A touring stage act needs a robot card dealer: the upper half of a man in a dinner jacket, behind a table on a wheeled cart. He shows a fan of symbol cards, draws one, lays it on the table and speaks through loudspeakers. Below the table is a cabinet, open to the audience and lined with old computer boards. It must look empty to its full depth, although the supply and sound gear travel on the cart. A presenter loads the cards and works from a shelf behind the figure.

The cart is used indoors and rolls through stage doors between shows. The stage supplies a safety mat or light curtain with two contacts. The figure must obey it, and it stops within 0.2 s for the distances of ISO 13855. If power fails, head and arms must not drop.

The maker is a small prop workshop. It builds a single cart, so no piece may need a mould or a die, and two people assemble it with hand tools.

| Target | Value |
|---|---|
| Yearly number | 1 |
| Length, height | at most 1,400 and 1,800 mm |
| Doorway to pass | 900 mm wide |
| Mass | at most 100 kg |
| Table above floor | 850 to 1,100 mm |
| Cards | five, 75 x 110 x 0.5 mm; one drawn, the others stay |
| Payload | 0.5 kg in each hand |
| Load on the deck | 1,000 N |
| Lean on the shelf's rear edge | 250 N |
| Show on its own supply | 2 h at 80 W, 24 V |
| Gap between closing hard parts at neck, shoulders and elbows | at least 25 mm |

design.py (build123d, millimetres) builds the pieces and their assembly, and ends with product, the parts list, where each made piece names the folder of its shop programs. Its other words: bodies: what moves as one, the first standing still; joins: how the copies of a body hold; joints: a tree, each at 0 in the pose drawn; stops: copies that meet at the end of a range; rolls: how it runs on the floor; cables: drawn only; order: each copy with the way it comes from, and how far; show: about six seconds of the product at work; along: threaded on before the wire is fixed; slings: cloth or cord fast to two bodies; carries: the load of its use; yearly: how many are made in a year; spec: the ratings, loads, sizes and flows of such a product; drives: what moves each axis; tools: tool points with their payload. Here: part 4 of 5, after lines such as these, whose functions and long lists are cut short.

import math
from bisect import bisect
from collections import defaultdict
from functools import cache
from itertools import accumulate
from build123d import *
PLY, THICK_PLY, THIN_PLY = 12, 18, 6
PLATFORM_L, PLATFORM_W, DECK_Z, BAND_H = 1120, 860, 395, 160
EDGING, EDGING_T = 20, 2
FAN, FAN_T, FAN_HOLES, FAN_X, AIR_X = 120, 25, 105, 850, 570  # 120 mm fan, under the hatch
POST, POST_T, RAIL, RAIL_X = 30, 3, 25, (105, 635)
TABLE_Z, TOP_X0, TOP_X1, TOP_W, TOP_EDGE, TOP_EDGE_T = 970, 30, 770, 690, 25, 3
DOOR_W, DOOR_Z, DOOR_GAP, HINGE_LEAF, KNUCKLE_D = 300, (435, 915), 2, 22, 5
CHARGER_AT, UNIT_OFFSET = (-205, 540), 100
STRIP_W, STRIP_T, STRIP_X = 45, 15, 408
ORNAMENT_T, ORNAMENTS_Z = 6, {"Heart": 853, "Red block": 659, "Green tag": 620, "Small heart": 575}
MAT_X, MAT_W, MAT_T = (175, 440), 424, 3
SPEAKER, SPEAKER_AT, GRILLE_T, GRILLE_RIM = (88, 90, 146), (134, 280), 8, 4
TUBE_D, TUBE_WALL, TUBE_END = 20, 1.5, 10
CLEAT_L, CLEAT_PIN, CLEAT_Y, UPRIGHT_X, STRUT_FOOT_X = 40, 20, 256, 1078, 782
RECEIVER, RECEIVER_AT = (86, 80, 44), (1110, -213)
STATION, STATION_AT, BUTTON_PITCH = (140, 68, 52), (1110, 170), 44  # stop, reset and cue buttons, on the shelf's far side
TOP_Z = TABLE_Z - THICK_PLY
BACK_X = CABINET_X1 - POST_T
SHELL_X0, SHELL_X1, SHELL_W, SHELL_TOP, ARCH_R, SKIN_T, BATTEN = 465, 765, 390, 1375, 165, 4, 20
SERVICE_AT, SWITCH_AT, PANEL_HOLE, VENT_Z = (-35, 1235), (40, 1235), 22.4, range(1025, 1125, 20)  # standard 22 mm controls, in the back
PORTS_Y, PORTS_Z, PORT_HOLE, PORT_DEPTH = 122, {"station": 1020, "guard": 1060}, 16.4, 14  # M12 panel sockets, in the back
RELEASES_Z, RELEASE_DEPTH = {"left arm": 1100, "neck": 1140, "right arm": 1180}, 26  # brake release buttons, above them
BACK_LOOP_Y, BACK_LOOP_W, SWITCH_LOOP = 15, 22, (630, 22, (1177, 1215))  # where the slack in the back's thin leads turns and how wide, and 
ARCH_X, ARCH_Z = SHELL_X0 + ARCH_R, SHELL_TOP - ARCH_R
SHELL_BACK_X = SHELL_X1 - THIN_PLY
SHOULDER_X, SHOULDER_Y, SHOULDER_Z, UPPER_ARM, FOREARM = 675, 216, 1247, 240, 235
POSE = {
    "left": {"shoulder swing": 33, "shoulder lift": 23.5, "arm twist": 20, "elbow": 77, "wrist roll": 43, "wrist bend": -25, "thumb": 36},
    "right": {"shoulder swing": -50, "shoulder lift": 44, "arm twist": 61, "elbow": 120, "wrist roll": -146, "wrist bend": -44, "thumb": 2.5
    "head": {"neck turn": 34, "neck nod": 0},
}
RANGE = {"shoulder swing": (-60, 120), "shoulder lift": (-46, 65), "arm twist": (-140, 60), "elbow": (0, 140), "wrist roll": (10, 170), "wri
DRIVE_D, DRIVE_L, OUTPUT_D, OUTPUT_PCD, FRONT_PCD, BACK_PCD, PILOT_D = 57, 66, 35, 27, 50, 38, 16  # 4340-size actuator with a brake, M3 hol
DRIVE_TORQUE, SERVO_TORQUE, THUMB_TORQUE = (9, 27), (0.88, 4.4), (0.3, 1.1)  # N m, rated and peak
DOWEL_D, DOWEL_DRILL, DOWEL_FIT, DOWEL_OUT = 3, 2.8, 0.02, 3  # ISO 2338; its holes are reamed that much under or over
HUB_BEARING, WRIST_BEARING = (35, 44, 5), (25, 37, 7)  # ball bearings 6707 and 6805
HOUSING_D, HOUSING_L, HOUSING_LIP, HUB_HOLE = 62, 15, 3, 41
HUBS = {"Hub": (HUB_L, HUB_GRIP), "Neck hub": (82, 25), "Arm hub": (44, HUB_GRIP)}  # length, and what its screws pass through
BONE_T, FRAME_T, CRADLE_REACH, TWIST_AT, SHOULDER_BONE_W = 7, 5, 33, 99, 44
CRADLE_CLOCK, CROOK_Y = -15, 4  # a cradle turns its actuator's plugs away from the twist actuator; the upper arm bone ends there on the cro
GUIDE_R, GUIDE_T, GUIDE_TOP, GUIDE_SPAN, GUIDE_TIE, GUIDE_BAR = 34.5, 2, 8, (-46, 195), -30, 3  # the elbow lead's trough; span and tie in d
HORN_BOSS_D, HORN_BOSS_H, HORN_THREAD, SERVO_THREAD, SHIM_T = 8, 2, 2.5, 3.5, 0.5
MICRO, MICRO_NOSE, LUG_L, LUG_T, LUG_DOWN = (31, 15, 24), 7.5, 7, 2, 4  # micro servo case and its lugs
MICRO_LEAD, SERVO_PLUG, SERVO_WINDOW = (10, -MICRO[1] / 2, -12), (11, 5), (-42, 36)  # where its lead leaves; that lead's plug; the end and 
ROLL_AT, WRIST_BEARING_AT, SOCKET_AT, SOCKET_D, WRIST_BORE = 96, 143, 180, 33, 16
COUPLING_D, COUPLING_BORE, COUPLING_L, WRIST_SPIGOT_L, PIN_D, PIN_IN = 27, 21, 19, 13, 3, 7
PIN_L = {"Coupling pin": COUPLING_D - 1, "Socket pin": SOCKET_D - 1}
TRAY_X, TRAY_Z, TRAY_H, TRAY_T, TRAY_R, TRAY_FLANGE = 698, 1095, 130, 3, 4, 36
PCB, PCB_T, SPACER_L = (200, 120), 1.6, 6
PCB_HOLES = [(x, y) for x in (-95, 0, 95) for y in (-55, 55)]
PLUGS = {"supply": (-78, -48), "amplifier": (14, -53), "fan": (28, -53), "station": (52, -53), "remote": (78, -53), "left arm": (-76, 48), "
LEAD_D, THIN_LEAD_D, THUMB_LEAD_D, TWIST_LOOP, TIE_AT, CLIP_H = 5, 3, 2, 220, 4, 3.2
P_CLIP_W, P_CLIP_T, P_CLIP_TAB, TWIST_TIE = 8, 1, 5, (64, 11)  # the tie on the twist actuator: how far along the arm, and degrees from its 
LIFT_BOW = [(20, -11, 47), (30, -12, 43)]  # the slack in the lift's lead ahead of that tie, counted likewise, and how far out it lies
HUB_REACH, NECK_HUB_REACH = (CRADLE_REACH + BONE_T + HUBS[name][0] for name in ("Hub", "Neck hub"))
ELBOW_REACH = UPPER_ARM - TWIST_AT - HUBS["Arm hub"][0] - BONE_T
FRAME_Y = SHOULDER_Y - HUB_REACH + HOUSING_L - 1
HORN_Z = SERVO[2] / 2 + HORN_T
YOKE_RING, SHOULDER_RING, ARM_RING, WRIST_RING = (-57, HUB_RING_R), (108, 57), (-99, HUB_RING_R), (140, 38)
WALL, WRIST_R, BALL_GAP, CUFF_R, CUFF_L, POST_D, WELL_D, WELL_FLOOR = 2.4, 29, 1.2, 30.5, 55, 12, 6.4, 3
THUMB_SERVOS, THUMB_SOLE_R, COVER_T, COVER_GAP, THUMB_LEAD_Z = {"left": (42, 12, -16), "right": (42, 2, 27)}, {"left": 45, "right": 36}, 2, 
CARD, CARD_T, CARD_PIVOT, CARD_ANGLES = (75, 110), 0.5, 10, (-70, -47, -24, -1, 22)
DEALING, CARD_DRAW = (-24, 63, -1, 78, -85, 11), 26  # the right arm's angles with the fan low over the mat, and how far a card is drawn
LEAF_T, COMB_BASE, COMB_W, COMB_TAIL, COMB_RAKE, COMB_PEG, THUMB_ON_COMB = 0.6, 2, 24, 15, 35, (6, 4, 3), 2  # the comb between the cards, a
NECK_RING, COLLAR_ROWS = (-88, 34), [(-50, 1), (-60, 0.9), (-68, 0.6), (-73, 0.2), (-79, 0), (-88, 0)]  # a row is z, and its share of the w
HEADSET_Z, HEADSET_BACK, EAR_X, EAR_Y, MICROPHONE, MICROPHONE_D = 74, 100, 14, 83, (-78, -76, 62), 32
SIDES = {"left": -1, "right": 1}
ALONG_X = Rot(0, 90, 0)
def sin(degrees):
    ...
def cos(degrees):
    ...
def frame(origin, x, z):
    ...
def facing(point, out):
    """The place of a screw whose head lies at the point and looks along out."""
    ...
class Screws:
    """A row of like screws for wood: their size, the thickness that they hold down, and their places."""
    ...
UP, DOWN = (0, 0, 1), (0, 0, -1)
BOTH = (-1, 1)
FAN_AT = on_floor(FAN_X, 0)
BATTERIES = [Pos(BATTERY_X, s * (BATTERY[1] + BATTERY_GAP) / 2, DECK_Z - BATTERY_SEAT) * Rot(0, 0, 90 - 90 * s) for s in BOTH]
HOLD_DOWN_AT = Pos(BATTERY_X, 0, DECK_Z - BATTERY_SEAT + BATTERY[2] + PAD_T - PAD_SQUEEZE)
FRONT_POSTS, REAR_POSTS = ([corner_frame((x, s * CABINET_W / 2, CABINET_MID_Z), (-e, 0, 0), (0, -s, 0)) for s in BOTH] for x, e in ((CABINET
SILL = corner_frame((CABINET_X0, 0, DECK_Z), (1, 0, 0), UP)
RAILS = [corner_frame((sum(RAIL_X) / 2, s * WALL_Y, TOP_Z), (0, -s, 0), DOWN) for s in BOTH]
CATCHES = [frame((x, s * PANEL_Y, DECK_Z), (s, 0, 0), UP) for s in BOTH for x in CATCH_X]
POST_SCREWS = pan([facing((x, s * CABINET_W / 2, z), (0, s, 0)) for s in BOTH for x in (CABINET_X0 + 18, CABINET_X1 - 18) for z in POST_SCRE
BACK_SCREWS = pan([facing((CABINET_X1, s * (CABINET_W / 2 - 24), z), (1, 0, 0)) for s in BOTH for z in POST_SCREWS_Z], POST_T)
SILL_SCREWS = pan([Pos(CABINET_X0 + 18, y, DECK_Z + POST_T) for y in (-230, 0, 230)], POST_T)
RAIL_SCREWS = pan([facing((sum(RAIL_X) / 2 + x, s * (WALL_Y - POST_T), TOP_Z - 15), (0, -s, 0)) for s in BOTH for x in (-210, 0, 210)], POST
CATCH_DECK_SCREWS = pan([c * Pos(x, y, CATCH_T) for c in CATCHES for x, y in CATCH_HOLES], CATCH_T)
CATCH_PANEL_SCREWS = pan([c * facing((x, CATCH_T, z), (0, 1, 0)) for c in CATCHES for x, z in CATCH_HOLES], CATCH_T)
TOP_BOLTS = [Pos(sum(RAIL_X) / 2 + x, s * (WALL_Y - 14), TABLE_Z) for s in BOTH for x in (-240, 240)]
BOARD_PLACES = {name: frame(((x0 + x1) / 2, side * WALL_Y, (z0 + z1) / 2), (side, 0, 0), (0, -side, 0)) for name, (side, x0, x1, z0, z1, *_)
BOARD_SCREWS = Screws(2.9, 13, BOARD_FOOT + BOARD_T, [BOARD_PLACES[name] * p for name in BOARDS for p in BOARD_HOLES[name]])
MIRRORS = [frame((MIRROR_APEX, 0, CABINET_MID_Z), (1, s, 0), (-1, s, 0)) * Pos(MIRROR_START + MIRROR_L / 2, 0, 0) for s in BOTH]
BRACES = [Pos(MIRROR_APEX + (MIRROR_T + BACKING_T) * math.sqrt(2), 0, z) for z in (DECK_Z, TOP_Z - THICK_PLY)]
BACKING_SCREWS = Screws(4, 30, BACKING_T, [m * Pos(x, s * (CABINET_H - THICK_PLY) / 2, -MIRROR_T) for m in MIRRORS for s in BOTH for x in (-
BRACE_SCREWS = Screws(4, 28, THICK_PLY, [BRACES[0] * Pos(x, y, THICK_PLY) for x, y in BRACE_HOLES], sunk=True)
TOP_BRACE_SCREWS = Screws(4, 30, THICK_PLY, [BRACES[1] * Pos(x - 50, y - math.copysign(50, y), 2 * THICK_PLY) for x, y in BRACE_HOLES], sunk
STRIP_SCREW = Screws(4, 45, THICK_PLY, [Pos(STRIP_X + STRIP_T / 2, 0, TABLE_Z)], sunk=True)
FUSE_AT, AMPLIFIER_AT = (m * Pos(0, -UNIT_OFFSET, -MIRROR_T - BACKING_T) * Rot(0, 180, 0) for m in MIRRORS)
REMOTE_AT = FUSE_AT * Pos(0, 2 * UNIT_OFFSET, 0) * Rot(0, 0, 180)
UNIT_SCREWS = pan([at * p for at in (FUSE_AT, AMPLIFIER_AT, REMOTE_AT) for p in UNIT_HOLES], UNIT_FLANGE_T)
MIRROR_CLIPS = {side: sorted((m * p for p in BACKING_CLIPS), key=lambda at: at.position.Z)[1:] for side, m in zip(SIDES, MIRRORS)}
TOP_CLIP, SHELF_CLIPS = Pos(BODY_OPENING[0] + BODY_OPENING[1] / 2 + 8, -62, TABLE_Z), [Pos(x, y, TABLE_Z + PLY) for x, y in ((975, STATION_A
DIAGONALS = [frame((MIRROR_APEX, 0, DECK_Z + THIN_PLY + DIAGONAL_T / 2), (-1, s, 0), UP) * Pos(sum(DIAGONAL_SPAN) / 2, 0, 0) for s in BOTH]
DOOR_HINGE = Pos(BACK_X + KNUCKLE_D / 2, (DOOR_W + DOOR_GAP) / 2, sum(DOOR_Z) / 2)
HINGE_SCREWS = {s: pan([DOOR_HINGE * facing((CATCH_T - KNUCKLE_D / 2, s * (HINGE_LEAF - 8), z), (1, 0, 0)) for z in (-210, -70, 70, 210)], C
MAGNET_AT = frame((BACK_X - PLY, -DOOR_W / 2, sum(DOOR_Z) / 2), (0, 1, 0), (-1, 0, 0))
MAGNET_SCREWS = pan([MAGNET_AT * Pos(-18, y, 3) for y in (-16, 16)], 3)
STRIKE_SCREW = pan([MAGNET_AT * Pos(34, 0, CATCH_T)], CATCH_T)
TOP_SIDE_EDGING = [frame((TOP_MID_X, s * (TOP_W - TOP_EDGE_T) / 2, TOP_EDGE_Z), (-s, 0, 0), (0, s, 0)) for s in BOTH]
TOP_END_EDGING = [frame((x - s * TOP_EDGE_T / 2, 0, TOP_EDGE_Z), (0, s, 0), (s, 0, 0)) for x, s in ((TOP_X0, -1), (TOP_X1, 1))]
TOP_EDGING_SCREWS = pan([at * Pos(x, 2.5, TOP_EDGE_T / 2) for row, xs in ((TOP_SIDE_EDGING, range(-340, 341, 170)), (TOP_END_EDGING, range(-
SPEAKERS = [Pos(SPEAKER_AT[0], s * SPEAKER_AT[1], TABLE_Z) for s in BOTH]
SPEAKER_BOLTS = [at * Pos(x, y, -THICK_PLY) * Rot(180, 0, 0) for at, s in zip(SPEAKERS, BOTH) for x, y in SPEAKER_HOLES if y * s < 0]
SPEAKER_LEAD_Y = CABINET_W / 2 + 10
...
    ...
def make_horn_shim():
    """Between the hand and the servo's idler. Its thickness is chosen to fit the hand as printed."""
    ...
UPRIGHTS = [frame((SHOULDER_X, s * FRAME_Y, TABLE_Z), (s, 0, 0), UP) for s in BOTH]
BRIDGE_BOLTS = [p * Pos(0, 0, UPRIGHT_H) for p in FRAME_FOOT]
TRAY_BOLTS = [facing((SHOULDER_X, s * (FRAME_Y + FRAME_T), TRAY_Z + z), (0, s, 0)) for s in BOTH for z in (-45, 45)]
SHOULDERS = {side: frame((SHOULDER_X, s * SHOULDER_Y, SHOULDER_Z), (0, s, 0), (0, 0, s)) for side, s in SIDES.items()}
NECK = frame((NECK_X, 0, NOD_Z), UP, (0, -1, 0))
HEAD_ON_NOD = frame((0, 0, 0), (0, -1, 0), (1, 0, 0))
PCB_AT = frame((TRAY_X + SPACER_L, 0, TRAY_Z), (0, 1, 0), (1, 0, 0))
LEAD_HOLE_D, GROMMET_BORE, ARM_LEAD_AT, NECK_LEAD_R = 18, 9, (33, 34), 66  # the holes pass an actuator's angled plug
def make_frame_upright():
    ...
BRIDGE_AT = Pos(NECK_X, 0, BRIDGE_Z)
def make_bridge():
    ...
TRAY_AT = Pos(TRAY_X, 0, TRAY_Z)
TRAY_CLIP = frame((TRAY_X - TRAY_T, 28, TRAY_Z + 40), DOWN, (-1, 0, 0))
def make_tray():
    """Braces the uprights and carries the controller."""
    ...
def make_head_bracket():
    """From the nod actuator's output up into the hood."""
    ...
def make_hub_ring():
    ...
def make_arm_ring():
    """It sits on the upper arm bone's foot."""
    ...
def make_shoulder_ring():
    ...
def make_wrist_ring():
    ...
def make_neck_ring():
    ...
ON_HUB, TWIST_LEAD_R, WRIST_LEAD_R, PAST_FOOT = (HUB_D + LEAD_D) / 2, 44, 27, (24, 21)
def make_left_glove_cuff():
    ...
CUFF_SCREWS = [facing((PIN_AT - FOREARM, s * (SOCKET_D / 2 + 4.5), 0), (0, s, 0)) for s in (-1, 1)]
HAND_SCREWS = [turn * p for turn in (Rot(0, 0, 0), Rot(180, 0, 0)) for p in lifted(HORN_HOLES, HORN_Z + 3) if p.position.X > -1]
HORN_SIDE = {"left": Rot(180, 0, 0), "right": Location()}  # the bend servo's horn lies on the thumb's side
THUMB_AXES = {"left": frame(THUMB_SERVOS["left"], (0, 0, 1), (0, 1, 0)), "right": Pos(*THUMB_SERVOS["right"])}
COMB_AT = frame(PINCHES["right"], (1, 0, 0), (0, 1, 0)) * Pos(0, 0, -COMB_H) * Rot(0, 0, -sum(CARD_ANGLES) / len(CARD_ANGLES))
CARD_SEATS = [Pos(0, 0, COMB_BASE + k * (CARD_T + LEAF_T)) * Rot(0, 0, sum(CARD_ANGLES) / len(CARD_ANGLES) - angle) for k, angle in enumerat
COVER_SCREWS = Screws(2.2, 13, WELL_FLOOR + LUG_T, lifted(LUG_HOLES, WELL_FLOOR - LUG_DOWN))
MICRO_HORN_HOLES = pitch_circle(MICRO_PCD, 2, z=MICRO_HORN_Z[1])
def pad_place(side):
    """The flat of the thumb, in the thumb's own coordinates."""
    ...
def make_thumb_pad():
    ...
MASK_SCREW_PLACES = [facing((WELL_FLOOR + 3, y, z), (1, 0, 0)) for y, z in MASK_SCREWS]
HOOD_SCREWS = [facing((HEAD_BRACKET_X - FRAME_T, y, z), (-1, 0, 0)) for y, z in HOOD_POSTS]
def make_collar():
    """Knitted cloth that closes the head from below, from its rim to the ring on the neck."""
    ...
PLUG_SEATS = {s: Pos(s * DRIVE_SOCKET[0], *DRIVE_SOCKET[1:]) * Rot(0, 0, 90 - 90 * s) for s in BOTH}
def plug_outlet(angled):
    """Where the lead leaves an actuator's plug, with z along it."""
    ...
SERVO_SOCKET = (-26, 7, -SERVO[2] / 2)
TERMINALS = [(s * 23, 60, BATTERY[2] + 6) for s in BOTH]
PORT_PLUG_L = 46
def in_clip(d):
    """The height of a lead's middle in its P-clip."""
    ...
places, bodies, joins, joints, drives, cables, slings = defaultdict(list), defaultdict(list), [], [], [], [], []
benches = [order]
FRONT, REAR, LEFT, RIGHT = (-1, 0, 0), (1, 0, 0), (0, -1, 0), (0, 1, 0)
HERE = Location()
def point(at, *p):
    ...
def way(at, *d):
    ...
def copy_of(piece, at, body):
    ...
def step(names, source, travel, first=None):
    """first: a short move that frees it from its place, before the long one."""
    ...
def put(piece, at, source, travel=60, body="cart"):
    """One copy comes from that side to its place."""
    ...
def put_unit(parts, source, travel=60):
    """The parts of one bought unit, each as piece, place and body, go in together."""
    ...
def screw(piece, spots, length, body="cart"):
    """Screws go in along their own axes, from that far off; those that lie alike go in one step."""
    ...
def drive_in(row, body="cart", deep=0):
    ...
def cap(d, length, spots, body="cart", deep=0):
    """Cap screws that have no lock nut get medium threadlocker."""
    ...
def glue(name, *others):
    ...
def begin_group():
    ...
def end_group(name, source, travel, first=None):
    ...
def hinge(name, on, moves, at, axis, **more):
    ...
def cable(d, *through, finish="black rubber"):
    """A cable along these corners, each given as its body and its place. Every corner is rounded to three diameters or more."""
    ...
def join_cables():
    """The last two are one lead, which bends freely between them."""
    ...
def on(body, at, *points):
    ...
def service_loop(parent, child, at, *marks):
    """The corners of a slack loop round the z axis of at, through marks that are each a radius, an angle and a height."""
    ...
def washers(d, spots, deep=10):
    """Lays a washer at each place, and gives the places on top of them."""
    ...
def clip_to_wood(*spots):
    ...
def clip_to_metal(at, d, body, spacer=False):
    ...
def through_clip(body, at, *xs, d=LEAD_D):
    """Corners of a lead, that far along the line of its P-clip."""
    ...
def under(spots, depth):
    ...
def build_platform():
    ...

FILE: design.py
def build_cabinet(deck):
    for piece in ("Left panel", "Right panel"):
        put(piece, HERE, UP)
    for at in CATCHES:
        put("Loose-pin hinge", at, UP)
    drive_in(CATCH_DECK_SCREWS)
    drive_in(CATCH_PANEL_SCREWS)
    for name, at in BOARD_PLACES.items():
        board, *fittings = put_unit([(name + part, at, "cart") for part in ("", " connectors", " chips")], way(at, *UP))
        joins.extend([part, board, "solder"] for part in fittings)
    drive_in(BOARD_SCREWS)
    for at in RAILS:
        put("Rail", at, way(at, 0, 1, 0))
    drive_in(RAIL_SCREWS)

    begin_group()
    braces = [put("Lower brace", BRACES[0], REAR)]
    backings = [put("Mirror backing", at, way(at, *UP)) for at in MIRRORS]
    braces.append(put("Upper brace", BRACES[1], REAR))
    drive_in(BACKING_SCREWS)
    for at, backing in zip(MIRRORS, backings):
        glue(put("Mirror", at, way(at, *UP)), backing)  # mirror mastic
    for piece, at in (("Battery fuse", FUSE_AT), ("Amplifier", AMPLIFIER_AT), ("Remote receiver", REMOTE_AT)):
        put(piece, at, way(at, *UP))
    drive_in(UNIT_SCREWS)
    clip_to_wood(*MIRROR_CLIPS["left"], *MIRROR_CLIPS["right"])
    end_group("mirrors", UP, 600)
    drive_in(BRACE_SCREWS, deep=120)
    begin_group()
    glue(floor := put("Chamber floor", HERE, DOWN), deck)
    for at in DIAGONALS:
        glue(put("Diagonal", at, UP), floor)
    end_group("chamber floor", FRONT, 620, first=(0, 0, EDGING_T + 1))
    glue(strip := put("Centre strip", STRIP_AT, UP), deck)
    for piece, z in ORNAMENTS_Z.items():
        glue(put(piece, frame((STRIP_X, 0, z), LEFT, FRONT), FRONT), strip)

    begin_group()
    put("Back panel", HERE, REAR)
    put("Magnetic catch", MAGNET_AT, FRONT)
    drive_in(MAGNET_SCREWS)
    put("Charging socket", facing((BACK_X, *CHARGER_AT), REAR), REAR)
    put("Panel nut", facing((BACK_X - PLY, *CHARGER_AT), FRONT), FRONT)
    end_group("back panel", UP, 600)
    for piece, row in (("Front post", FRONT_POSTS), ("Rear post", REAR_POSTS)):
        for at in row:
            put(piece, at, way(at, 0, -0.707107, -0.707107))
    put("Sill", SILL, (-0.707107, 0, 0.707107))
    for row in (POST_SCREWS, BACK_SCREWS, SILL_SCREWS):
        drive_in(row)


def fit_batteries(deck):
    """They go in through the doorway once the wiring is done."""
    for at in BATTERIES:
        benches[-1].append({"put": [battery := copy_of("Battery", at, "cart")], "path": [[0, 0, 140], [0, -at.position.Y, 0], [200, 0, 0]]})
        joins.append([battery, deck, "rests"])  # in its seat, where the bar clamps it down
    begin_group()
    glue(put("Battery pad", HOLD_DOWN_AT, DOWN), put("Battery bar", HOLD_DOWN_AT, UP))
    end_group("battery bar", REAR, 200, first=(0, 0, 50))
    screw("Wing nut", washers(6, [HOLD_DOWN_AT * Pos(0, 0, THICK_PLY)], 30), 30)


def build_door():
    begin_group()
    put("Door", HERE, REAR, body="door")
    put("Strike plate", MAGNET_AT, FRONT, body="door")
    drive_in(STRIKE_SCREW, "door")
    put_unit([("Door hinge", DOOR_HINGE, "cart"), ("Door hinge leaf", DOOR_HINGE, "door")], REAR)
    drive_in(HINGE_SCREWS[-1], "door")
    end_group("door", REAR, 60)
    drive_in(HINGE_SCREWS[1])
    reach, aside = DOOR_W + DOOR_GAP / 2, STRUT_Y - TUBE_D / 2 - DOOR_HINGE.position.Y
    swing = round(90 + math.degrees(math.asin(aside / math.hypot(reach, KNUCKLE_D / 2)) + math.atan2(KNUCKLE_D / 2, reach)), 2)  # it opens against the shelf's strut
    hinge("rear door", "cart", "door", DOOR_HINGE, UP, range=[0, swing], holds_by="hand")  # the magnetic catch keeps it shut; open, it swings free
    return swing


def build_top():
    top = put("Top", HERE, UP)
    screw("Top bolt", TOP_BOLTS, 30)
    for at in TOP_BOLTS:
        step([copy_of("Lock nut M6", at * Pos(0, 0, -THICK_PLY - POST_T) * Rot(180, 0, 0), "cart")], LEFT if at.position.Y > 0 else RIGHT, 50, first=(0, 0, -12))
    drive_in(TOP_BRACE_SCREWS)
    drive_in(STRIP_SCREW)
    for piece, row in (("Top end edging", TOP_END_EDGING), ("Top side edging", TOP_SIDE_EDGING)):
        for at in row:
            put(piece, at, way(at, *UP))
    drive_in(TOP_EDGING_SCREWS)
    glue(put("Mat", Pos(sum(MAT_X) / 2, 0, TABLE_Z), UP), top)
    clip_to_wood(TOP_CLIP)


def build_shelf():
    for at in SPEAKERS:
        put_unit([("Loudspeaker", at, "cart"), ("Loudspeaker grille", at, "cart")], UP)
    cap(5, 25, washers(5, SPEAKER_BOLTS, 40), deep=40)
    put("Shelf", HERE, REAR, 120)
    screw("Bolt M6x45", washers(6, SHELF_BOLTS, 40), 80)
    screw("Wing nut", washers(6, under(SHELF_BOLTS, THICK_PLY + PLY), 40), 40)
    put("Receiver", RECEIVER_PLACE, UP)
    buttons = [(piece, STATION_PLACE * Pos(k * BUTTON_PITCH, 0, STATION[2]), "cart") for k, piece in enumerate(("Reset button", "Cue button", "Stop button"), -1)]
    put_unit([("Control station", STATION_PLACE, "cart"), *buttons], UP)
    cap(4, 20, washers(4, BOX_BOLTS))
    clip_to_wood(*SHELF_CLIPS)
    put("Station plug", facing((SHELL_X1, PORTS_Y, PORTS_Z["station"]), REAR), REAR, 20)
    for at in CLEATS:
        put("Cleat", at, UP if at.position.Z < TOP_Z else DOWN)
    drive_in(CLEAT_SCREWS)
    low = DECK_Z + CLEAT_PIN
    for s in BOTH:
        put("Shelf upright", frame((UPRIGHT_X, s * UPRIGHT_Y, (low + TUBE_TOP_Z) / 2), UP, RIGHT), (0, -s, 0))
        put("Shelf strut", frame(((UPRIGHT_X + STRUT_FOOT_X) / 2, s * STRUT_Y, (low + TUBE_TOP_Z) / 2), (UPRIGHT_X - STRUT_FOOT_X, 0, UPRIGHT_SPAN), RIGHT), (0, s, 0))
        inner, outer = UPRIGHT_Y - TUBE_D / 2, STRUT_Y + TUBE_D / 2
        for x, z, head, nut, length in ((UPRIGHT_X, low, CLEAT_Y, inner, 30), (STRUT_FOOT_X, low, outer, CLEAT_Y - POST_T, 30), (UPRIGHT_X, TUBE_TOP_Z, outer, inner, 50)):
            screw(f"Bolt M6x{length}", [facing((x, s * head, z), (0, s, 0))], length)
            screw("Lock nut M6", [facing((x, s * nut, z), (0, -s, 0))], 50)  # snug only, so that the tube stays round


def driven(name, axis_name, side, on_body, moves, at, axis, by, torque=DRIVE_TORQUE):
    """A servo axis. The right arm's turning joints have the left arm's ranges, mirrored. The controller keeps the ranges."""
    low, high = RANGE[axis_name]
    if side == "right" and axis == (1, 0, 0):
        low, high = -high, -low
    if name == "right thumb":
        low = THUMB_ON_COMB
    now, speed = POSE[side][axis_name], {"neck nod": 60, "elbow": 120, "wrist roll": 120, "wrist bend": 120, "thumb": 180}.get(axis_name, 90)
    hinge(name, on_body, moves, at, axis, range=[low - now, high - now])
    drives.append({"joint": name, "by": by, "rated": torque[0], "peak": torque[1], "speed": speed, "brake": torque == DRIVE_TORQUE})


def put_pinned(piece, at, source, travel, body, dowels=(), diamonds=(), depth=BONE_T):
    """A piece gets its pins on the bench, each pressed that deep into the face at its place, and then comes to its own place."""
    begin_group()
    name = put(piece, at, source, body=body)
    for kind, spots in (("Dowel", dowels), ("Diamond pin", diamonds)):
        joins.extend([put(f"{kind} {DOWEL_D}x{depth + DOWEL_OUT}", p * Pos(0, 0, -depth), way(p, *UP), depth + 5, body), name, "press"] for p in spots)
    end_group(f"{name} with pins", source, travel)
    return name


def actuator(fixed, moving, parent, child, source, angled=True):
    """It goes in with its two plugs; the out plug may be the straight kind. Gives its case and its output."""
    plugs = [("Angled plug", fixed * PLUG_SEATS[-1], parent), ("Angled plug" if angled else "Straight plug", fixed * PLUG_SEATS[1], parent)]
    return put_unit([("Actuator", fixed, parent), ("Actuator output", moving, child), *plugs], source)[:2]


def turning_joint(side, axis_name, face, parent, child, piece="Hub"):
    """Actuator, housing and bearing go behind the parent's plate on two pins, and the hub comes through it. face: the output's middle, with x outward. Gives the hub, the housing and the actuator."""
    name, angle = axis_name if side == "head" else f"{side} {axis_name}", POSE[side][axis_name]
    fixed, moving, out = face * ALONG_X, face * Rot(angle, 0, 0) * ALONG_X, way(face, 1, 0, 0)
    seat, case = fixed * Pos(0, 0, HOUSING_L - 1 - HUB_BEARING[2]), fixed * Pos(0, 0, -1)
    dowel, diamond = (case * p for p in lifted(FRONT_DOWELS, HOUSING_L))
    begin_group()
    unit = actuator(fixed, moving, parent, child, out)
    housing = put_pinned("Bearing housing", case, out, 20, parent, [dowel], [diamond, case * FRONT_DOWELS[0] * Rot(180, 0, 0)])
    inner, outer = put_unit([("Hub bearing inner ring", seat, child), ("Hub bearing", seat, parent)], out, 20)
    end_group(name, way(face, *(FRONT if axis_name == "shoulder swing" or side == "head" else DOWN)), 75 if axis_name == "arm twist" else 30, first=way(face, -DOWEL_OUT - 1, 0, 0))
    cap(3, 25, [fixed * p for p in lifted(FRONT_HOLES, HOUSING_L - 1 + FRAME_T)], parent)
    length, grip = HUBS[piece]
    shaft = put_pinned(piece, moving, out, 30, child, diamonds=[moving * p for p in hub_dowels(length)])
    cap(3, grip + 5, [moving * p for p in lifted(OUTPUT_HOLES, grip)], child)
    joins.extend([[outer, housing, "glue"], [inner, shaft, "glue"]])  # bearing retaining compound
    driven(name, axis_name, side, parent, child, face, (1, 0, 0), unit)
    return shaft, housing, unit[0]


def bending_joint(side, axis_name, at, hub, parent, child):
    """The cradle or the upper arm bone goes on the hub, and the actuator on its pins. Gives the child's frame, and that piece."""
    name, moved, elbow = axis_name if side == "head" else f"{side} {axis_name}", at * Rot(0, 0, POSE[side][axis_name]), axis_name == "elbow"
    piece, reach, case = ("Upper arm bone", ELBOW_REACH, at) if elbow else ("Cradle", CRADLE_REACH, at * Rot(0, 0, CRADLE_CLOCK))
    if not elbow:
        tie("Hub tie", at * Pos(-reach - BONE_T - TIE_AT, 0, 0) * ALONG_X, hub, parent)
    dowel, diamond = (case * p for p in lifted(BACK_DOWELS, CRADLE_Z[1]))
    holder = put_pinned(piece, at, way(at, 1, 0, 0), 20, parent, [dowel], [diamond])
    cap(3, 12, [at * Pos(-reach, 0, 0) * ALONG_X * p for p in HUB_END_HOLES], parent)
    unit = actuator(case * Pos(0, 0, DRIVE_Z), moved * Pos(0, 0, DRIVE_Z), parent, child, way(at, *UP), angled=elbow)
    cap(3, 12, [case * p * Rot(180, 0, 0) for p in lifted(BACK_HOLES, CRADLE_Z[0])], parent)
    driven(name, axis_name, side, parent, child, at, UP, unit)
    return moved, holder


def put_bone(piece, at, body):
    """Piloted in the output, and clocked by a pin."""
    bone = put_pinned(piece, at, way(at, *UP), 80, body, diamonds=[at * CLOCKING_PIN * Pos(0, 0, DRIVE_Z) * Rot(180, 0, 0)])
    cap(3, 12, [at * p for p in lifted(OUTPUT_HOLES, DRIVE_Z + BONE_T)], body)
    return bone


def grommet(at, plate):
    joins.append([put("Grommet", at, way(at, *UP), 20), plate, "snap"])


def build_frame():
    """Gives the plate that each limb's lead passes."""
    put("Tray", TRAY_AT, REAR)
    plates = {side: put("Frame upright", at, way(at, *RIGHT)) for side, at in zip(SIDES, UPRIGHTS)}
    cap(4, 16, TRAY_BOLTS)
    screw("Lock nut M4", under(TRAY_BOLTS, FRAME_T + TRAY_T), 10)
    plates["head"] = put("Bridge", BRIDGE_AT, UP)
    cap(6, 20, BRIDGE_BOLTS)
    screw("Lock nut M6", under(BRIDGE_BOLTS, 2 * FRAME_T), 12)
    screw("Spacer", [PCB_AT * Pos(x, y, -SPACER_L) for x, y in PCB_HOLES], 20)
    put("Controller", PCB_AT, REAR)
    cap(3, 12, [PCB_AT * Pos(x, y, PCB_T) for x, y in PCB_HOLES])
    return plates


def plug(name, rise=17, dx=0):
    """The first two corners of a lead that leaves the controller."""
    x, y = PLUGS[name]
    return on("cart", PCB_AT, (x + dx, y, PCB_T + 10), (x + dx, y, PCB_T + 10 + rise))


def amplifier_plug(x):
    """The last two corners of a lead that comes down to the amplifier."""
    return on("cart", AMPLIFIER_AT, (x, -62, 20), (x, -32, 20))


def looped(start, corner, to_board, above, turn=BACK_LOOP_Y):
    """The corners of a lead from the shell's back to its plug on the controller. It runs out to its turn in a loop, that far above its way back."""
    x, _, z = to_board[-1][1]
    return [*on("cart", HERE, start, corner, (corner[0], turn, z + above), (x, turn, z)), *to_board[::-1]]


def socket(body, face, side, reach, angled=True):
    """The first two corners of a lead that leaves an actuator's plug on that side; face: its output's middle, with z outward."""
    return on(body, face * PLUG_SEATS[side] * plug_outlet(angled), (0, 0, 0), (0, 0, reach))


def tie(piece, at, shaft, body):
    """It takes the loop's pull off the next plug."""
    benches[-1].append({"put": [name := copy_of(piece, at, body)], "in_place": "tied"})
    joins.append([name, shaft, "tie"])


def past_cradle(body, at):
    """From the hub, under its tie, to the actuator in the cradle."""
    return [*on(body, at, (-CRADLE_REACH - 4, -ON_HUB, 0)), *socket(body, at * Rot(0, 0, CRADLE_CLOCK) * Pos(0, 0, DRIVE_Z), -1, 7)[::-1]]


def put_ring(piece, at, x, host, body):
    """A foam ring is pushed on along the limb, and held by a spot of contact adhesive."""
    glue(name := put(piece, at * Pos(x, 0, 0) * ALONG_X, way(at, 1, 0, 0), 40, body), host)
    return name


def dress(piece, at, *ends):
    """Cloth is drawn on over the limb's end. Each end is the piece under a hem, and its body; hook-and-loop tape holds the hems, so that it comes off for washing."""
    benches[-1].append({"put": [name := copy_of(piece, at, ends[0][1])], "along": ends[0][0]})
    glue(name, *(seat for seat, _ in ends))
    slings.append([name, *(body for _, body in ends)])


def fit_hand(side, centre, cuff):
    """The hand gets its thumb on the bench. As it comes on, the thumb's plug goes through the cuff's slit, and is pressed home through the window. Gives its frame."""
    body, digit, title = f"{side} hand", f"{side} thumb", side.capitalize()
    at = centre * Rot(0, 0, POSE[side]["wrist bend"])
    fork, axis = at * HORN_SIDE[side], at * THUMB_AXES[side]
    opened, out = axis * Rot(0, 0, POSE[side]["thumb"]), way(axis, *UP)
    put("Horn shim", fork * Pos(0, 0, -HORN_Z - SHIM_T), way(fork, *DOWN), 10, body)
    begin_group()
    glove_name = put(f"{title} hand", at, way(at, 1, 0, 0), body=body)
    unit = [copy_of("Thumb servo", axis, body), copy_of("Thumb servo horn", opened, digit)]
    step(unit, way(at, 0, 0, SIDES[side]), 60, first=way(axis, 0, 0, MICRO[2] + 7))  # in past the curled fingers, and down
    put(f"{title} palm cover", axis, out, 30, body)
    screw(COVER_SCREWS.name, [axis * p for p in COVER_SCREWS.places], COVER_SCREWS.length + 15, body)
    if side == "right":
        glue(put("Card comb", at * COMB_AT, way(at * COMB_AT, *UP), 20, body), glove_name)
    begin_group()
    pad = opened * pad_place(side)
    glue(put(f"{title} thumb", opened, out, body=digit), put("Thumb pad", pad, way(pad, *DOWN), 20, digit))
    end_group(digit, out, 70)
    cap(2, 5, [opened * p for p in lifted(MICRO_HORN_HOLES, WELL_FLOOR)], digit, deep=15)
    end_group(body, way(at, 1, 0, 0), 62)
    cap(2, 5, [at * p for p in HAND_SCREWS], body, deep=8)
    dress(f"{title} glove cuff", centre, (cuff, f"{side} wrist"), (glove_name, body))
    driven(digit, "thumb", side, body, digit, axis, UP, unit, THUMB_TORQUE)
    x, y, z = SERVO_SOCKET  # slack lies in the cuff, and slides round the bend servo's nose
    wrist, heading = centre * HORN_SIDE[side], SIDES[side] * POSE[side]["wrist bend"]
    nose = [(22 * cos(angle), 22 * sin(angle), THUMB_LEAD_Z) for angle in range(80, heading + 35, -35)]
    u, v, w = MICRO_LEAD
    channel = [(-13, v, w - 9), (-6, v - 6.2, w - 7), (u, v - 6.2, w)] if side == "right" else []
    cable(THUMB_LEAD_D, *on(f"{side} wrist", wrist, (x, y, z - 1.5), (x - 6, y + 11, z - 1.5), (x - 12, 22, -6), (x - 10, 22, THUMB_LEAD_Z), *nose), *on(body, fork, (21, 0, THUMB_LEAD_Z)),
          *on(body, axis, *channel, MICRO_LEAD), finish="white rubber")
    return at

def build_arm(side, plate):
    """Gives the frame of the wrist's centre, and the cuff."""
    pose, base, s = POSE[side], SHOULDERS[side], SIDES[side]
    yoke, shoulder, upper, fore, wrist, palm = (f"{side} {link}" for link in ("shoulder yoke", "shoulder", "upper arm", "forearm", "wrist", "hand"))
    swing_face, swung = base * Pos(-HUB_REACH, 0, 0), base * Rot(pose["shoulder swing"], 0, 0)
    hub, *_ = turning_joint(side, "shoulder swing", swing_face, "cart", yoke)
    grommet(facing((SHOULDER_X + ARM_LEAD_AT[0], s * FRAME_Y, SHOULDER_Z + ARM_LEAD_AT[1]), (0, s, 0)), plate)
    yoke_ring = put_ring("Hub ring", swung, YOKE_RING[0], hub, yoke)
    raised, _ = bending_joint(side, "shoulder lift", swung, hub, yoke, shoulder)
    clip_to_metal(swung * LIFT_CLIP, LEAD_D, yoke, spacer=True)
    put_bone("Shoulder bone", raised, shoulder)
    twist_face, elbow = raised * Pos(TWIST_AT, 0, 0), raised * Rot(pose["arm twist"], 0, 0) * Pos(UPPER_ARM, 0, 0)
    hub, housing, case = turning_joint(side, "arm twist", twist_face, shoulder, upper, "Arm hub")
    tie("Actuator tie", raised * Pos(TWIST_TIE[0], 0, 0) * ALONG_X * Rot(0, 0, 90 + TWIST_TIE[1]), case, shoulder)
    shoulder_ring = put_ring("Shoulder ring", raised, SHOULDER_RING[0], housing, shoulder)
    arm_ring = put("Arm ring", elbow * Pos(ARM_RING[0], 0, 0) * ALONG_X, way(elbow, 1, 0, 0), 40, upper)
    bent_arm, holder = bending_joint(side, "elbow", elbow, hub, upper, fore)
    glue(arm_ring, holder)
    clip_to_metal(elbow * UPPER_ARM_CLIP, LEAD_D, upper, spacer=True)
    guide = put("Elbow guide", elbow, way(elbow, *UP), 70, upper)
    cap(3, 8, [elbow * p for p in GUIDE_SCREWS], upper, deep=45)
    tie("Guide tie", elbow * GUIDE_TIE_AT, guide, upper)
    bone = put_bone("Forearm bone", bent_arm, fore)
    clip_to_metal(bent_arm * FOREARM_CLIP, THIN_LEAD_D, fore)

    along, rolled = way(bent_arm, 1, 0, 0), bent_arm * Rot(pose["wrist roll"], 0, 0)
    tube_at, seat = rolled * Pos(TUBE_AT, 0, 0) * ALONG_X, bent_arm * Pos(WRIST_BEARING_AT, 0, 0) * ALONG_X
    begin_group()
    unit = put_unit([("Servo", bent_arm * ROLL_SERVO, fore), ("Servo horn", rolled * ROLL_SERVO, wrist)], along)
    coupling = put("Roll coupling", tube_at * Rot(180, 0, 0), along, 20, wrist)
    cap(2, 5, [tube_at * p for p in lifted(HORN_HOLES, CUP_FLOOR - COUPLING_L)], wrist, deep=20)
    end_group(f"{side} roll servo", way(bent_arm, *DOWN), 60)
    inner, outer = put_unit([("Wrist bearing inner ring", seat, wrist), ("Wrist bearing", seat, fore)], along, 20)
    tube = put("Wrist tube", tube_at, along, 70, wrist)
    open_side = way(rolled, 0, 0, -math.copysign(1, cos(pose["wrist roll"])))
    pin = lambda piece, x: put(piece, rolled * Pos(x, 0, -PIN_L[piece] / 2), open_side, 40, wrist)
    joins.extend([[outer, bone, "glue"], [inner, tube, "glue"], [pin("Coupling pin", TUBE_AT - PIN_IN), coupling, "press"]])  # retaining compound, and a spring pin
    cap(2.5, 12, [bent_arm * ROLL_SERVO * p * Pos(0, 0, FOREARM_BONE_Z[1] - FOREARM_BONE_Z[0]) for p in SERVO_SIDE_PLACES], fore)  # last, when the tube has lined the servo up
    wrist_ring = put_ring("Wrist ring", bent_arm, WRIST_RING[0], bone, fore)
    tie("Wrist tie", rolled * Pos(SOCKET_AT - 10, 0, 0) * ALONG_X * Rot(0, 0, 90 * s), tube, wrist)
    driven(f"{side} wrist roll", "wrist roll", side, fore, wrist, bent_arm * Pos(ROLL_AT, 0, 0), (1, 0, 0), unit, SERVO_TORQUE)
    centre = rolled * Pos(FOREARM, 0, 0)
    begin_group()
    unit = put_unit([("Servo", centre * HORN_SIDE[side], wrist), ("Servo horn", centre * Rot(0, 0, pose["wrist bend"]) * HORN_SIDE[side], palm)], along)
    holder = put("Wrist socket", centre * SOCKET_PLACE, way(centre, -1, 0, 0), 20, wrist)
    cap(2.5, 6, [centre * p for p in lifted(SERVO_END_PLACES, CUP_FLOOR)], wrist)
    end_group(wrist, along, 30)
    joins.append([pin("Socket pin", PIN_AT), holder, "press"])
    cuff = put("Cuff", centre * HORN_SIDE[side], along, 90, wrist)
    cap(3, 8, [centre * p for p in CUFF_SCREWS], wrist)
    driven(f"{side} wrist bend", "wrist bend", side, wrist, palm, centre, UP, unit, SERVO_TORQUE)
    dress(f"{side.capitalize()} puff", swung, (shoulder_ring, shoulder), (yoke_ring, yoke))
    dress(f"{side.capitalize()} sleeve", elbow, (wrist_ring, fore), (arm_ring, upper))

    swing, lift, twist, bend = swing_face * ALONG_X, swung * Rot(0, 0, CRADLE_CLOCK) * Pos(0, 0, DRIVE_Z), twist_face * ALONG_X, elbow * Pos(0, 0, DRIVE_Z)
    aft, up = ARM_LEAD_AT
    cable(LEAD_D, *plug(f"{side} arm", 22), *on("cart", HERE, (738, s * 62, 1188)), *socket("cart", swing, s, 22)[::-1])
    start, slot = 90 + s * (90 + math.degrees(math.atan2(aft, up))), 360 + 180 * s + pose["shoulder swing"]  # it winds in from the grommet, and passes the yoke's ring along the hub
    cable(LEAD_D, *socket("cart", swing, -s, up - 10), *on("cart", base, (-108, -aft, s * up)),
          *service_loop("cart", yoke, base * ALONG_X, (math.hypot(aft, up), start, -63.5), (52, start + 45, -63), (29, slot - 90, -74), (27, slot - 20, -74), (28.5, slot + 38, -72), (ON_HUB + 0.4, slot + 90, -68)), *past_cradle(yoke, swung))
    tied, under_tie = TWIST_TIE  # between its clip and its tie the lift's lead crosses the joint's axis in a slack bow, so that it only bends
    on_case = lambda *marks: on(shoulder, raised, *[(x, r * sin(angle), -r * cos(angle)) for x, angle, r in marks])
    on_drive = (DRIVE_D + LEAD_D) / 2
    cable(LEAD_D, *socket(yoke, lift, 1, 20, angled=False), *on(yoke, swung, (-41, -29, -47)), *through_clip(yoke, swung * LIFT_CLIP, 20, -P_CLIP_W / 2))
    cable(LEAD_D, *on_case(*LIFT_BOW, (tied - 13, under_tie, on_drive), (tied + 20, under_tie, on_drive + 1), (tied + 20, under_tie - 56, on_drive + 8), (44.5, under_tie - 56, on_drive + 6)),
          *socket(shoulder, twist, 1, 1)[:1])
    join_cables()
    wound = 360 * s + pose["arm twist"] + math.degrees(math.atan2(PAST_FOOT[1], PAST_FOOT[0]))  # the less it is wound, the wider the loop lies
    wide = 2 * TWIST_LOOP / math.radians(abs(wound)) - 33
    cable(LEAD_D, *socket(shoulder, twist, -1, 17), *on(shoulder, raised, (62, -50, 24), (92, -TWIST_LEAD_R, 0)),
          *service_loop(shoulder, upper, raised * ALONG_X, (TWIST_LEAD_R, 270, 126), (wide, 270 + wound / 2, 128), (33, 270 + wound - 50 * s, 133), (math.hypot(*PAST_FOOT), 270 + wound, 135)),
          *through_clip(upper, elbow * UPPER_ARM_CLIP, -14, 14), *socket(upper, bend, -1, 16)[::-1])
    turn, (y, z, back), r = 105 + pose["elbow"] / 2, SERVO_SOCKET, GUIDE_R - 2  # a loop that rolls in the elbow's guide, between the tie and the clip
    back += ROLL_AT - HORN_Z
    top = FOREARM_BONE_Z[0] - in_clip(THIN_LEAD_D)
    cable(THIN_LEAD_D, *socket(upper, bend, 1, 9), *service_loop(upper, fore, elbow, (r + 1.5, GUIDE_TIE + 18, LEAD_Z_IN_ARM), (r, turn - 30, LEAD_Z_IN_ARM), (r, turn + 10, LEAD_Z_IN_ARM + 4), (r + 0.5, turn + 10, top)),
          *through_clip(fore, bent_arm * FOREARM_CLIP, 22, -8, d=THIN_LEAD_D), *on(fore, bent_arm, (41, y, z), (back, y, z)))
    on_tube, end = WRIST_BEARING[0] / 2 + 1.5 + THIN_LEAD_D / 2, 630 + 90 * s + pose["wrist roll"]
    cable(THIN_LEAD_D, *on(fore, bent_arm, (back, y, -z), (back - 12, y, -z), (back - 12, y, -z - 19), (100, y, -z - 15), (126, -WRIST_LEAD_R, 0)),
          *service_loop(fore, wrist, bent_arm * ALONG_X, (WRIST_LEAD_R, 270, 157), (26, end - 130, 158), (on_tube + 0.2, end, 160)),
          *on(wrist, centre * HORN_SIDE[side], (-62, 0, -on_tube), (-54, 0, -20), (-39, -3, -18.5), (y, -z, -18)))
    return centre, cuff


def build_head(plate):
    face, turned_neck = NECK * Pos(-NECK_HUB_REACH, 0, 0), NECK * Rot(POSE["head"]["neck turn"], 0, 0)
    hub, *_ = turning_joint("head", "neck turn", face, "cart", "neck", "Neck hub")
    grommet(BRIDGE_AT * Pos(NECK_LEAD_R, 0, 0), plate)
    neck_ring = put_ring("Neck ring", turned_neck, NECK_RING[0], hub, "neck")
    nod, _ = bending_joint("head", "neck nod", turned_neck, hub, "neck", "head")
    head = nod * HEAD_ON_NOD
    dowel, diamond = (nod * p * Rot(180, 0, 0) for p in lifted(OUTPUT_DOWELS, DRIVE_Z))
    put_pinned("Head bracket", head, way(nod, *UP), 80, "head", [dowel], [diamond], FRAME_T)
    cap(3, 10, [nod * p for p in lifted(OUTPUT_HOLES, DRIVE_Z + FRAME_T)], "head")
    hood = put("Hood", head, way(head, *REAR), 80, "head")
    drive_in(Screws(3.5, 19, 0, [head * p for p in HOOD_SCREWS]), "head")
    put("Mask", head, way(head, *FRONT), 80, "head")
    drive_in(Screws(2.9, 16, 0, [head * p for p in MASK_SCREW_PLACES]), "head")
    dress("Collar", head, (neck_ring, "neck"), (hood, "head"))
    joins.append([put("Headset", head, way(head, *UP), 140, "head"), hood, "clamp"])
    drive, angle = face * ALONG_X, POSE["head"]["neck turn"]
    cable(LEAD_D, *plug("neck", 22), *on("cart", HERE, (738, -40, 1180), (700, -30, 1200), (662, -30, 1212)), *socket("cart", drive, -1, 20)[::-1])
    turn = 100 + 0.3 * angle  # a rolling loop that lies on the bridge, below the hood's rim
    cable(LEAD_D, *socket("cart", drive, 1, 24), *on("cart", BRIDGE_AT, (NECK_LEAD_R, 34, -56), (NECK_LEAD_R, 0, -32)),
          *service_loop("cart", "neck", BRIDGE_AT, (NECK_LEAD_R, 0, 21), (64, 35, 14), (60, turn - 30, 8), (69, turn + 8, 8), (32, turn + 12, 8), (ON_HUB + 0.4, angle, 12)), *past_cradle("neck", turned_neck))
    cable(2, *on("head", head, (HEADSET_BACK, 0, HEADSET_Z), (HEADSET_BACK, 0, 20), (94, -12, -30)), *on("cart", HERE, (735, 20, 1352), (748, -20, 1345), (748, -32, 1322), (748, 3, 1300), (748, 3, 1215), (746, -3, 1165), (744, -8, 1010), (660, -20, 985), (645, 20, 900)), *amplifier_plug(-14))


def build_figure():
    """Built on the bench and bolted to the top. The right hand follows the shell, which slides on from the front."""
    begin_group()
    plates = build_frame()
    ends = {side: build_arm(side, plates[side]) for side in SIDES}
    hands["left"] = fit_hand("left", *ends["left"])
    build_head(plates["head"])
    end_group("figure", UP, 120, first=(0, -35, 2))
    screw("Bolt M6x35", FRAME_FOOT, 35)
    screw("Lock nut M6", washers(6, under(FRAME_FOOT, FRAME_T + THICK_PLY), 70), 70)
    clip_to_metal(TRAY_CLIP, LEAD_D, "cart")
    return ends


def build_shell():
    begin_group()
    cheeks = [put("Left cheek", HERE, LEFT)]
    battens = [put("Cross batten", at, RIGHT) for at in CROSS_BATTENS]
    cheeks.append(put("Right cheek", HERE, RIGHT))
    for at, beside in zip(SIDE_BATTENS, cheeks):
        glue(put("Side batten", at, DOWN), beside)
    drive_in(BATTEN_SCREWS)
    for batten in battens:
        glue(batten, *cheeks)
    glue(skin := put("Skin", HERE, (-0.707107, 0, 0.707107)), *cheeks, *battens)
    glue(put("Neck facing", HERE, (0.5, 0, -0.866025), 30), skin)
    glue(shirt := put("Shirt", HERE, FRONT), skin)
    glue(put("Bow tie", HERE, FRONT), shirt)
    glue(put("Pocket flash", HERE, FRONT), skin)
    for at in SHELL_CORNERS:
        put("Shell corner", at, way(at, *UP))
    drive_in(SHELL_CORNER_SCREWS)
    end_group("shell", FRONT, 330, first=(0, 0, MAT_T + 1))
    drive_in(SHELL_SCREWS.where(lambda p: p.X < ARCH_X), deep=50)
    for at in SHELL_SCREWS.where(lambda p: p.X > ARCH_X).places:  # through the door
        step([copy_of(SHELL_SCREWS.name, at, "cart")], LEFT if at.position.Y > 0 else RIGHT, 90, first=(0, 0, -90))
    begin_group()
    put("Shell back", HERE, REAR)
    for piece, (y, z) in (("Service socket", SERVICE_AT), ("Master switch", SWITCH_AT), *[("Brake release button", (PORTS_Y, z)) for z in RELEASES_Z.values()]):
        put(piece, facing((SHELL_X1, y, z), REAR), REAR)
        put("Panel nut", facing((SHELL_BACK_X, y, z), FRONT), FRONT)
    for name, z in PORTS_Z.items():
        put(f"{name.capitalize()} socket", facing((SHELL_X1, PORTS_Y, z), REAR), REAR)
        put("Socket nut", facing((SHELL_BACK_X, PORTS_Y, z), FRONT), FRONT)
    end_group("shell back", REAR, 80)
    drive_in(SHELL_BACK_SCREWS)


def hand_place(side, swing, lift, twist, elbow, roll, bend):
    forearm = SHOULDERS[side] * Rot(swing, 0, 0) * Rot(0, 0, lift) * Rot(twist, 0, 0) * Pos(UPPER_ARM, 0, 0) * Rot(0, 0, elbow)
    return forearm * Rot(roll, 0, 0) * Pos(FOREARM, 0, 0) * Rot(0, 0, bend)


def load_cards(hand_at):
    """The presenter loads the comb. The show deals the outer card: drawn from its slot and let go, it turns about the line where its plane meets the mat, and lies flat. Gives that angle."""
    for seat in CARD_SEATS:
        put("Card", at := hand_at * COMB_AT * seat, way(hand_at, 1, 0, 0), 130, "dealt card" if seat is CARD_SEATS[-1] else "right hand")
    drawn = hand_place("right", *DEALING) * COMB_AT * CARD_SEATS[-1] * Pos(CARD_DRAW, 0, CARD_T)
    x, y, z = way(drawn.inverse(), *DOWN)
    reach, fall = (drawn.position.Z - TABLE_Z - MAT_T - 0.1) / (x * x + y * y), round(math.degrees(math.acos(z)), 2)
    joints.append({"name": "deal", "type": "turn-slide", "on": "right hand", "moves": "dealt card", "at": point(at, x * reach, y * reach, CARD_T), "axis": way(at, 1, 0, 0),
                   "about": way(at, *Vector(-y, x).normalized()), "range": {"slide": [0, CARD_DRAW], "turn": [0, fall]}, "after": {"deal.slide": CARD_DRAW}, "loose": True})
    return fall


# Supply: two 12.8 V 10 Ah lithium iron phosphate batteries in series give 25.6 V, through the 40 A battery fuse and the master switch, to the controller's supply plug (6 mm2). All at its peak draws 37 A; a show draws 3.
#   Charging socket, 2 A from a 29.2 V charger for lithium iron phosphate: on the fuse box's 5 A way, ahead of the master switch (1.5 mm2).
#   Drive rail, 24 V, 35 A at its peak: through two 40 A relays in series, after a precharge. The sixteen drives have their drivers and encoders inside, and all listen to one RS-485 pair, which each passes on.
#     Left arm and right arm plugs: 12.5 A at its peak, fused at 15 A (2 x 1 mm2 in FEP), for four actuators, from plug to plug.
#       Each arm's wrist has a core of its own, 2.5 A at its peak, fused at 3 A on the controller (0.34 mm2). It is jumpered past the actuators, and only it, the return and the pair go on
#       from the elbow: to the two wrist servos (3 mm leads, 0.34 mm2) and the thumb servo (2 mm lead, 0.14 mm2 in FEP, good for 3 A).
#     Neck plug, 5 A at its peak, fused at 7.5 A: two actuators; the nod's out plug ends the pair.
#     Each actuator's driver holds its spring brake off from this rail. Without the rail the brakes close, and hold 16 N m at the joint against the 8 that an arm asks.
#   Brake release, 24 V, 1.5 A, on its own 2 A fuse ahead of the relays: while its button in the shell's back is held, a core in a limb's lead opens that limb's brakes, with the motors dead.
#   Auxiliary rail, 24 V, 2 A, on its own 3 A fuse ahead of the relays: amplifier plug (the amplifier takes the headset and the presenter's receiver, and feeds the loudspeakers), fan plug, relay coils, and
#     station plug: the stop button's two contacts; the reset button, without which the relays stay out; the cue button, which starts and advances the show. One stop channel switches the first relay's plus
#       and the other the second relay's minus, so a crush that shorts the lead's cores blows the fuse and drops both;
#     remote plug: the presenter wears a transmitter with stop, cue and pause. Its receiver's two stop contacts lie in series with the button's, and also open if the link is lost;
#     guard plug: the two relay contacts of the stage's safety mat or light curtain lie in series with those, and the drives stay dead without it. While the figure moves, a mat keeps people 1550 beyond
#       the hands' reach, and a curtain that resolves 40 or finer 850 (ISO 13855); a spectator takes the dealt card from the table's mat, with the drives cut. Like the charger, the guard is no part of the cart.
#       The station stands in that field, so the guard lies outside the stop's latch: the stop is reset at the shelf with the drives still cut, the guard at its own button outside the field,
#       and the relays close only at the next cue.
#   Logic rail, 5 V, 0.2 A, from the controller's converter: microcontroller and transceivers. It watches both stop channels and both relays, and can drop either. Shows are loaded by CAN at the service socket.
# The leads of the shell's back have slack, so that it stands 100 off on the shelf while they are plugged in or a fuse is changed.
# Only the battery and charging leads are single cores. The others hold their return and their signal cores too. The plugs at the controller and at the small servos are left undrawn
def wire_cart():
    cart, fuse = lambda *points: on("cart", HERE, *points), lambda *points: on("cart", FUSE_AT, *points)
    raised = lambda p, rise=30: cart(p, (*p[:2], p[2] + rise))
    right, left = ([point(at, *p) for p in TERMINALS] for at in BATTERIES[::-1])
    behind = lambda x, at, dy: cart((x, at[0] + dy, at[1]), (x - 18, at[0] + dy, at[1]))
    switch, service, charger, thick = SHELL_X1 - 38, SHELL_X1 - 32, BACK_X - 32, LEAD_D
    cable(thick, *raised(right[0]), *raised(left[1])[::-1])
    cable(thick, *raised(left[0], 65), *fuse((-40, 0, 14), (-14, 0, 14)), finish="red rubber")
    in_clips = {side: [point(at, 0, 0, in_clip(thick)) for at in row] for side, row in MIRROR_CLIPS.items()}
    up_mirror = {side: cart((*low[:2], low[2] - 40), (*high[:2], high[2] + 22)) for side, (low, high) in in_clips.items()}
    slack = cart(*[(*SWITCH_LOOP[:2], z) for z in SWITCH_LOOP[2]])
    cable(thick, *fuse((14, 8, 14), (36, 8, 14)), *up_mirror["left"], *cart((590, -25, 925), (612, -10, 995)), *through_clip("cart", TRAY_CLIP, 50, -40), *slack, *behind(switch, SWITCH_AT, -5)[::-1], finish="red rubber")
    cable(thick, *behind(switch, SWITCH_AT, 5), *cart((709, 45, 1200), (752, 38, 1180)), *plug("supply", 36, 3.6)[::-1], finish="red rubber")
    cable(thick, *raised(right[1], 50), *up_mirror["right"], *cart((610, 20, 918), (668, -50, 925)), *through_clip("cart", TOP_CLIP, -34, 22), *cart((748, -82, 1000)), *plug("supply", 30, -3.6)[::-1])
    cable(3, *fuse((14, -8, 14), (34, -8, 14), (34, -8, 50)), *behind(charger, CHARGER_AT, -4)[::-1], finish="red rubber")
    cable(3, *behind(charger, CHARGER_AT, 4), *cart((664, -165, 575), (706, -100, 560), (706, 110, 530)), *cart((right[1][0] + 6, right[1][1] - 16, 510), right[1]))
    cable(3, *behind(service, SERVICE_AT, 0), *cart((715, -20, 1200), (722, 10, 1172), (738, 78, 1172)), *plug("service", 22)[::-1])
    cable(3, *plug("amplifier", 12), *cart((727, 14, 1012), (672, 40, 990), (640, 55, 915)), *amplifier_plug(-22))
    cable(3, *plug("fan", 12), *cart((727, 28, 1012), (664, 50, 990), (630, 30, 925), (585, 10, 585), (AIR_X + 10, 10, 340)), *on("cart", FAN_AT, (-FAN / 2 - 60, 10, 12), (-FAN / 2, 10, 12)))
    cable(4, *plug("remote", 16), *cart((731, 78, 1008), (690, 60, 1002), (668, -20, 1002), (650, -45, 985), (625, -75, 915)), *on("cart", REMOTE_AT, (0, -62, 20), (0, -32, 20)))
    x, y, z = STATION_AT[0] - STATION[0] / 2 - 12, STATION_AT[1], TABLE_Z + PLY + 12
    cable(LEAD_D, *cart((x, y, z), (x - 14, y, z)), *[corner for at in SHELF_CLIPS for corner in through_clip("cart", at, 16, -16)], *cart(*[(SHELL_X1 + PORT_PLUG_L + dx, PORTS_Y, PORTS_Z["station"]) for dx in (14, 0)]))
    for name, z in PORTS_Z.items():
        cable(3, *looped((SHELL_X1 - PORT_DEPTH, PORTS_Y, z), (SHELL_X1 - PORT_DEPTH - 10, PORTS_Y, z), plug(name, 22), -BACK_LOOP_W))
    for k, z in enumerate(RELEASES_Z.values(), -1):
        cable(2, *looped(*[(SHELL_X1 - RELEASE_DEPTH + 4, PORTS_Y - dy, z) for dy in (11, 20)], plug("release", 15 + 3 * k, 2.5 * k), BACK_LOOP_W * (k + 0.5), BACK_LOOP_Y - 6 * k))
    x, z = SPEAKER_AT[0], TOP_Z - CLIP_H
    for s in BOTH:
        y = s * SPEAKER_LEAD_Y
        cable(3, *amplifier_plug(12 - 6 * s)[::-1], *cart((650, s * 100, 900), (690, s * LEAD_HOLE_Y, LEAD_Z), (TOP_X1 - 8, s * LEAD_HOLE_Y, LEAD_Z), (TOP_X1 - 8, s * 170, z), (TOP_X1 - 8, y, z), (x, y, z), (x, y, TABLE_Z)))
        for along in (220, 470, 720):
            glue(put("Cable clip", Pos(along, y, TOP_Z) * Rot(180, 0, 0), DOWN), "Top-1")
    x, y, z = RECEIVER_AT[0] - RECEIVER[0] / 2, RECEIVER_AT[1], TABLE_Z + PLY + CLIP_H
    cable(3, *cart((x, y, z), (x - 25, y, z), (x - 25 + y, 0, z), (785, 0, VENT_Z[0]), (735, 0, VENT_Z[0]), (670, 0, 990), (650, 30, 905)), *amplifier_plug(-6))
    for along in (40, 170):
        glue(put("Cable clip", Pos(x - 25 - along, y + along, TABLE_Z + PLY) * Rot(0, 0, -45), UP), "Shelf-1")


build_cabinet(platform_deck := build_platform())
build_top()
hands = {}
wrists = build_figure()
build_shell()
hands["right"] = fit_hand("right", *wrists["right"])
fit_batteries(platform_deck)
door_swing = build_door()
build_shelf()
card_fall = load_cards(hands["right"])
wire_cart()


def copies(piece, shape):
    return [at * shape for at in places[piece]]


if __name__ == "__main__":
    assembly = Compound(children=[
        *copies("Left side", make_left_side()),  # Left side
        *copies("Right side", make_right_side()),  # Right side
        *copies("Front wall", make_front_wall()),  # Front wall
        *copies("Rear wall", make_rear_wall()),  # Rear wall
        *copies("Floor", make_floor()),  # Floor
        *copies("Rib", make_rib()),  # Rib
        *copies("Deck", make_deck()),  # Deck
        *copies("Hatch", make_hatch()),  # Hatch
        *copies("Chamber floor", make_chamber_floor()),  # Chamber floor
        *copies("Mirror backing", make_mirror_backing()),  # Mirror backing
        *copies("Lower brace", make_lower_brace()),  # Lower brace
        *copies("Upper brace", make_upper_brace()),  # Upper brace
        *copies("Top", make_top()),  # Top
        *copies("Shelf", make_shelf()),  # Shelf
        *copies("Shell back", make_shell_back()),  # Shell back
        *copies("Battery bar", make_battery_bar()),  # Battery bar
        *copies("Left panel", make_left_panel()),  # Left panel
        *copies("Right panel", make_right_panel()),  # Right panel
        *copies("Back panel", make_back_panel()),  # Back panel
        *copies("Door", make_door()),  # Door
        *copies("Left cheek", make_left_cheek()),  # Left cheek
        *copies("Right cheek", make_right_cheek()),  # Right cheek
        *copies("Skin", make_skin()),  # Skin
        *copies("Front leg", make_front_leg()),  # Front leg
        *copies("Rear leg", make_rear_leg()),  # Rear leg
        *copies("Side batten", make_side_batten()),  # Side batten
        *copies("Cross batten", make_cross_batten()),  # Cross batten
        *copies("Centre strip", make_centre_strip()),  # Centre strip
        *copies("Side edging", make_side_edging()),  # Side edging
        *copies("End edging", make_end_edging()),  # End edging
        *copies("Corner edging", make_corner_edging()),  # Corner edging
        *copies("Side strip", make_side_strip()),  # Side strip
        *copies("End strip", make_end_strip()),  # End strip
        *copies("Hatch strip", make_hatch_strip()),  # Hatch strip
        *copies("Front post", make_front_post()),  # Front post
        *copies("Rear post", make_rear_post()),  # Rear post
        *copies("Sill", make_sill()),  # Sill
        *copies("Diagonal", make_diagonal()),  # Diagonal
        *copies("Top side edging", make_top_side_edging()),  # Top side edging
        *copies("Top end edging", make_top_end_edging()),  # Top end edging
        *copies("Cleat", make_cleat()),  # Cleat
        *copies("Shelf upright", make_shelf_upright()),  # Shelf upright
        *copies("Shelf strut", make_shelf_strut()),  # Shelf strut
        *copies("Rail", make_rail()),  # Rail
        *copies("Frame upright", make_frame_upright()),  # Frame upright
        *copies("Bridge", make_bridge()),  # Bridge
        *copies("Tray", make_tray()),  # Tray
        *copies("Head bracket", make_head_bracket()),  # Head bracket
        *copies("Bearing housing", make_bearing_housing()),  # Bearing housing
        *copies("Hub", make_hub()),  # Hub
        *copies("Neck hub", make_neck_hub()),  # Neck hub
        *copies("Arm hub", make_arm_hub()),  # Arm hub
        *copies("Roll coupling", make_roll_coupling()),  # Roll coupling
        *copies("Wrist tube", make_wrist_tube()),  # Wrist tube
        *copies("Wrist socket", make_wrist_socket()),  # Wrist socket
        *copies("Cradle", make_cradle()),  # Cradle
        *copies("Shoulder bone", make_shoulder_bone()),  # Shoulder bone
        *copies("Upper arm bone", make_upper_arm_bone()),  # Upper arm bone
        *copies("Forearm bone", make_forearm_bone()),  # Forearm bone
        *copies("Mirror", make_mirror()),  # Mirror
        *copies("Heart", make_heart()),  # Heart
        *copies("Small heart", make_small_heart()),  # Small heart
        *copies("Red block", make_red_block()),  # Red block
        *copies("Green tag", make_green_tag()),  # Green tag
        *copies("Battery pad", make_battery_pad()),  # Battery pad
        *copies("Thumb pad", make_thumb_pad()),  # Thumb pad
        *copies("Mat", make_mat()),  # Mat
        *copies("Shirt", make_shirt()),  # Shirt
        *copies("Horn shim", make_horn_shim()),  # Horn shim
        *copies("Bow tie", make_bow_tie()),  # Bow tie
        *copies("Pocket flash", make_pocket_flash()),  # Pocket flash
        *copies("Neck facing", make_neck_facing()),  # Neck facing
        *copies("Hub ring", make_hub_ring()),  # Hub ring
        *copies("Arm ring", make_arm_ring()),  # Arm ring
        *copies("Shoulder ring", make_shoulder_ring()),  # Shoulder ring
        *copies("Wrist ring", make_wrist_ring()),  # Wrist ring

        *copies("Neck ring", make_neck_ring()),  # Neck ring
        *copies("Collar", make_collar()),  # Collar
        *copies("Left glove cuff", make_left_glove_cuff()),  # Left glove cuff
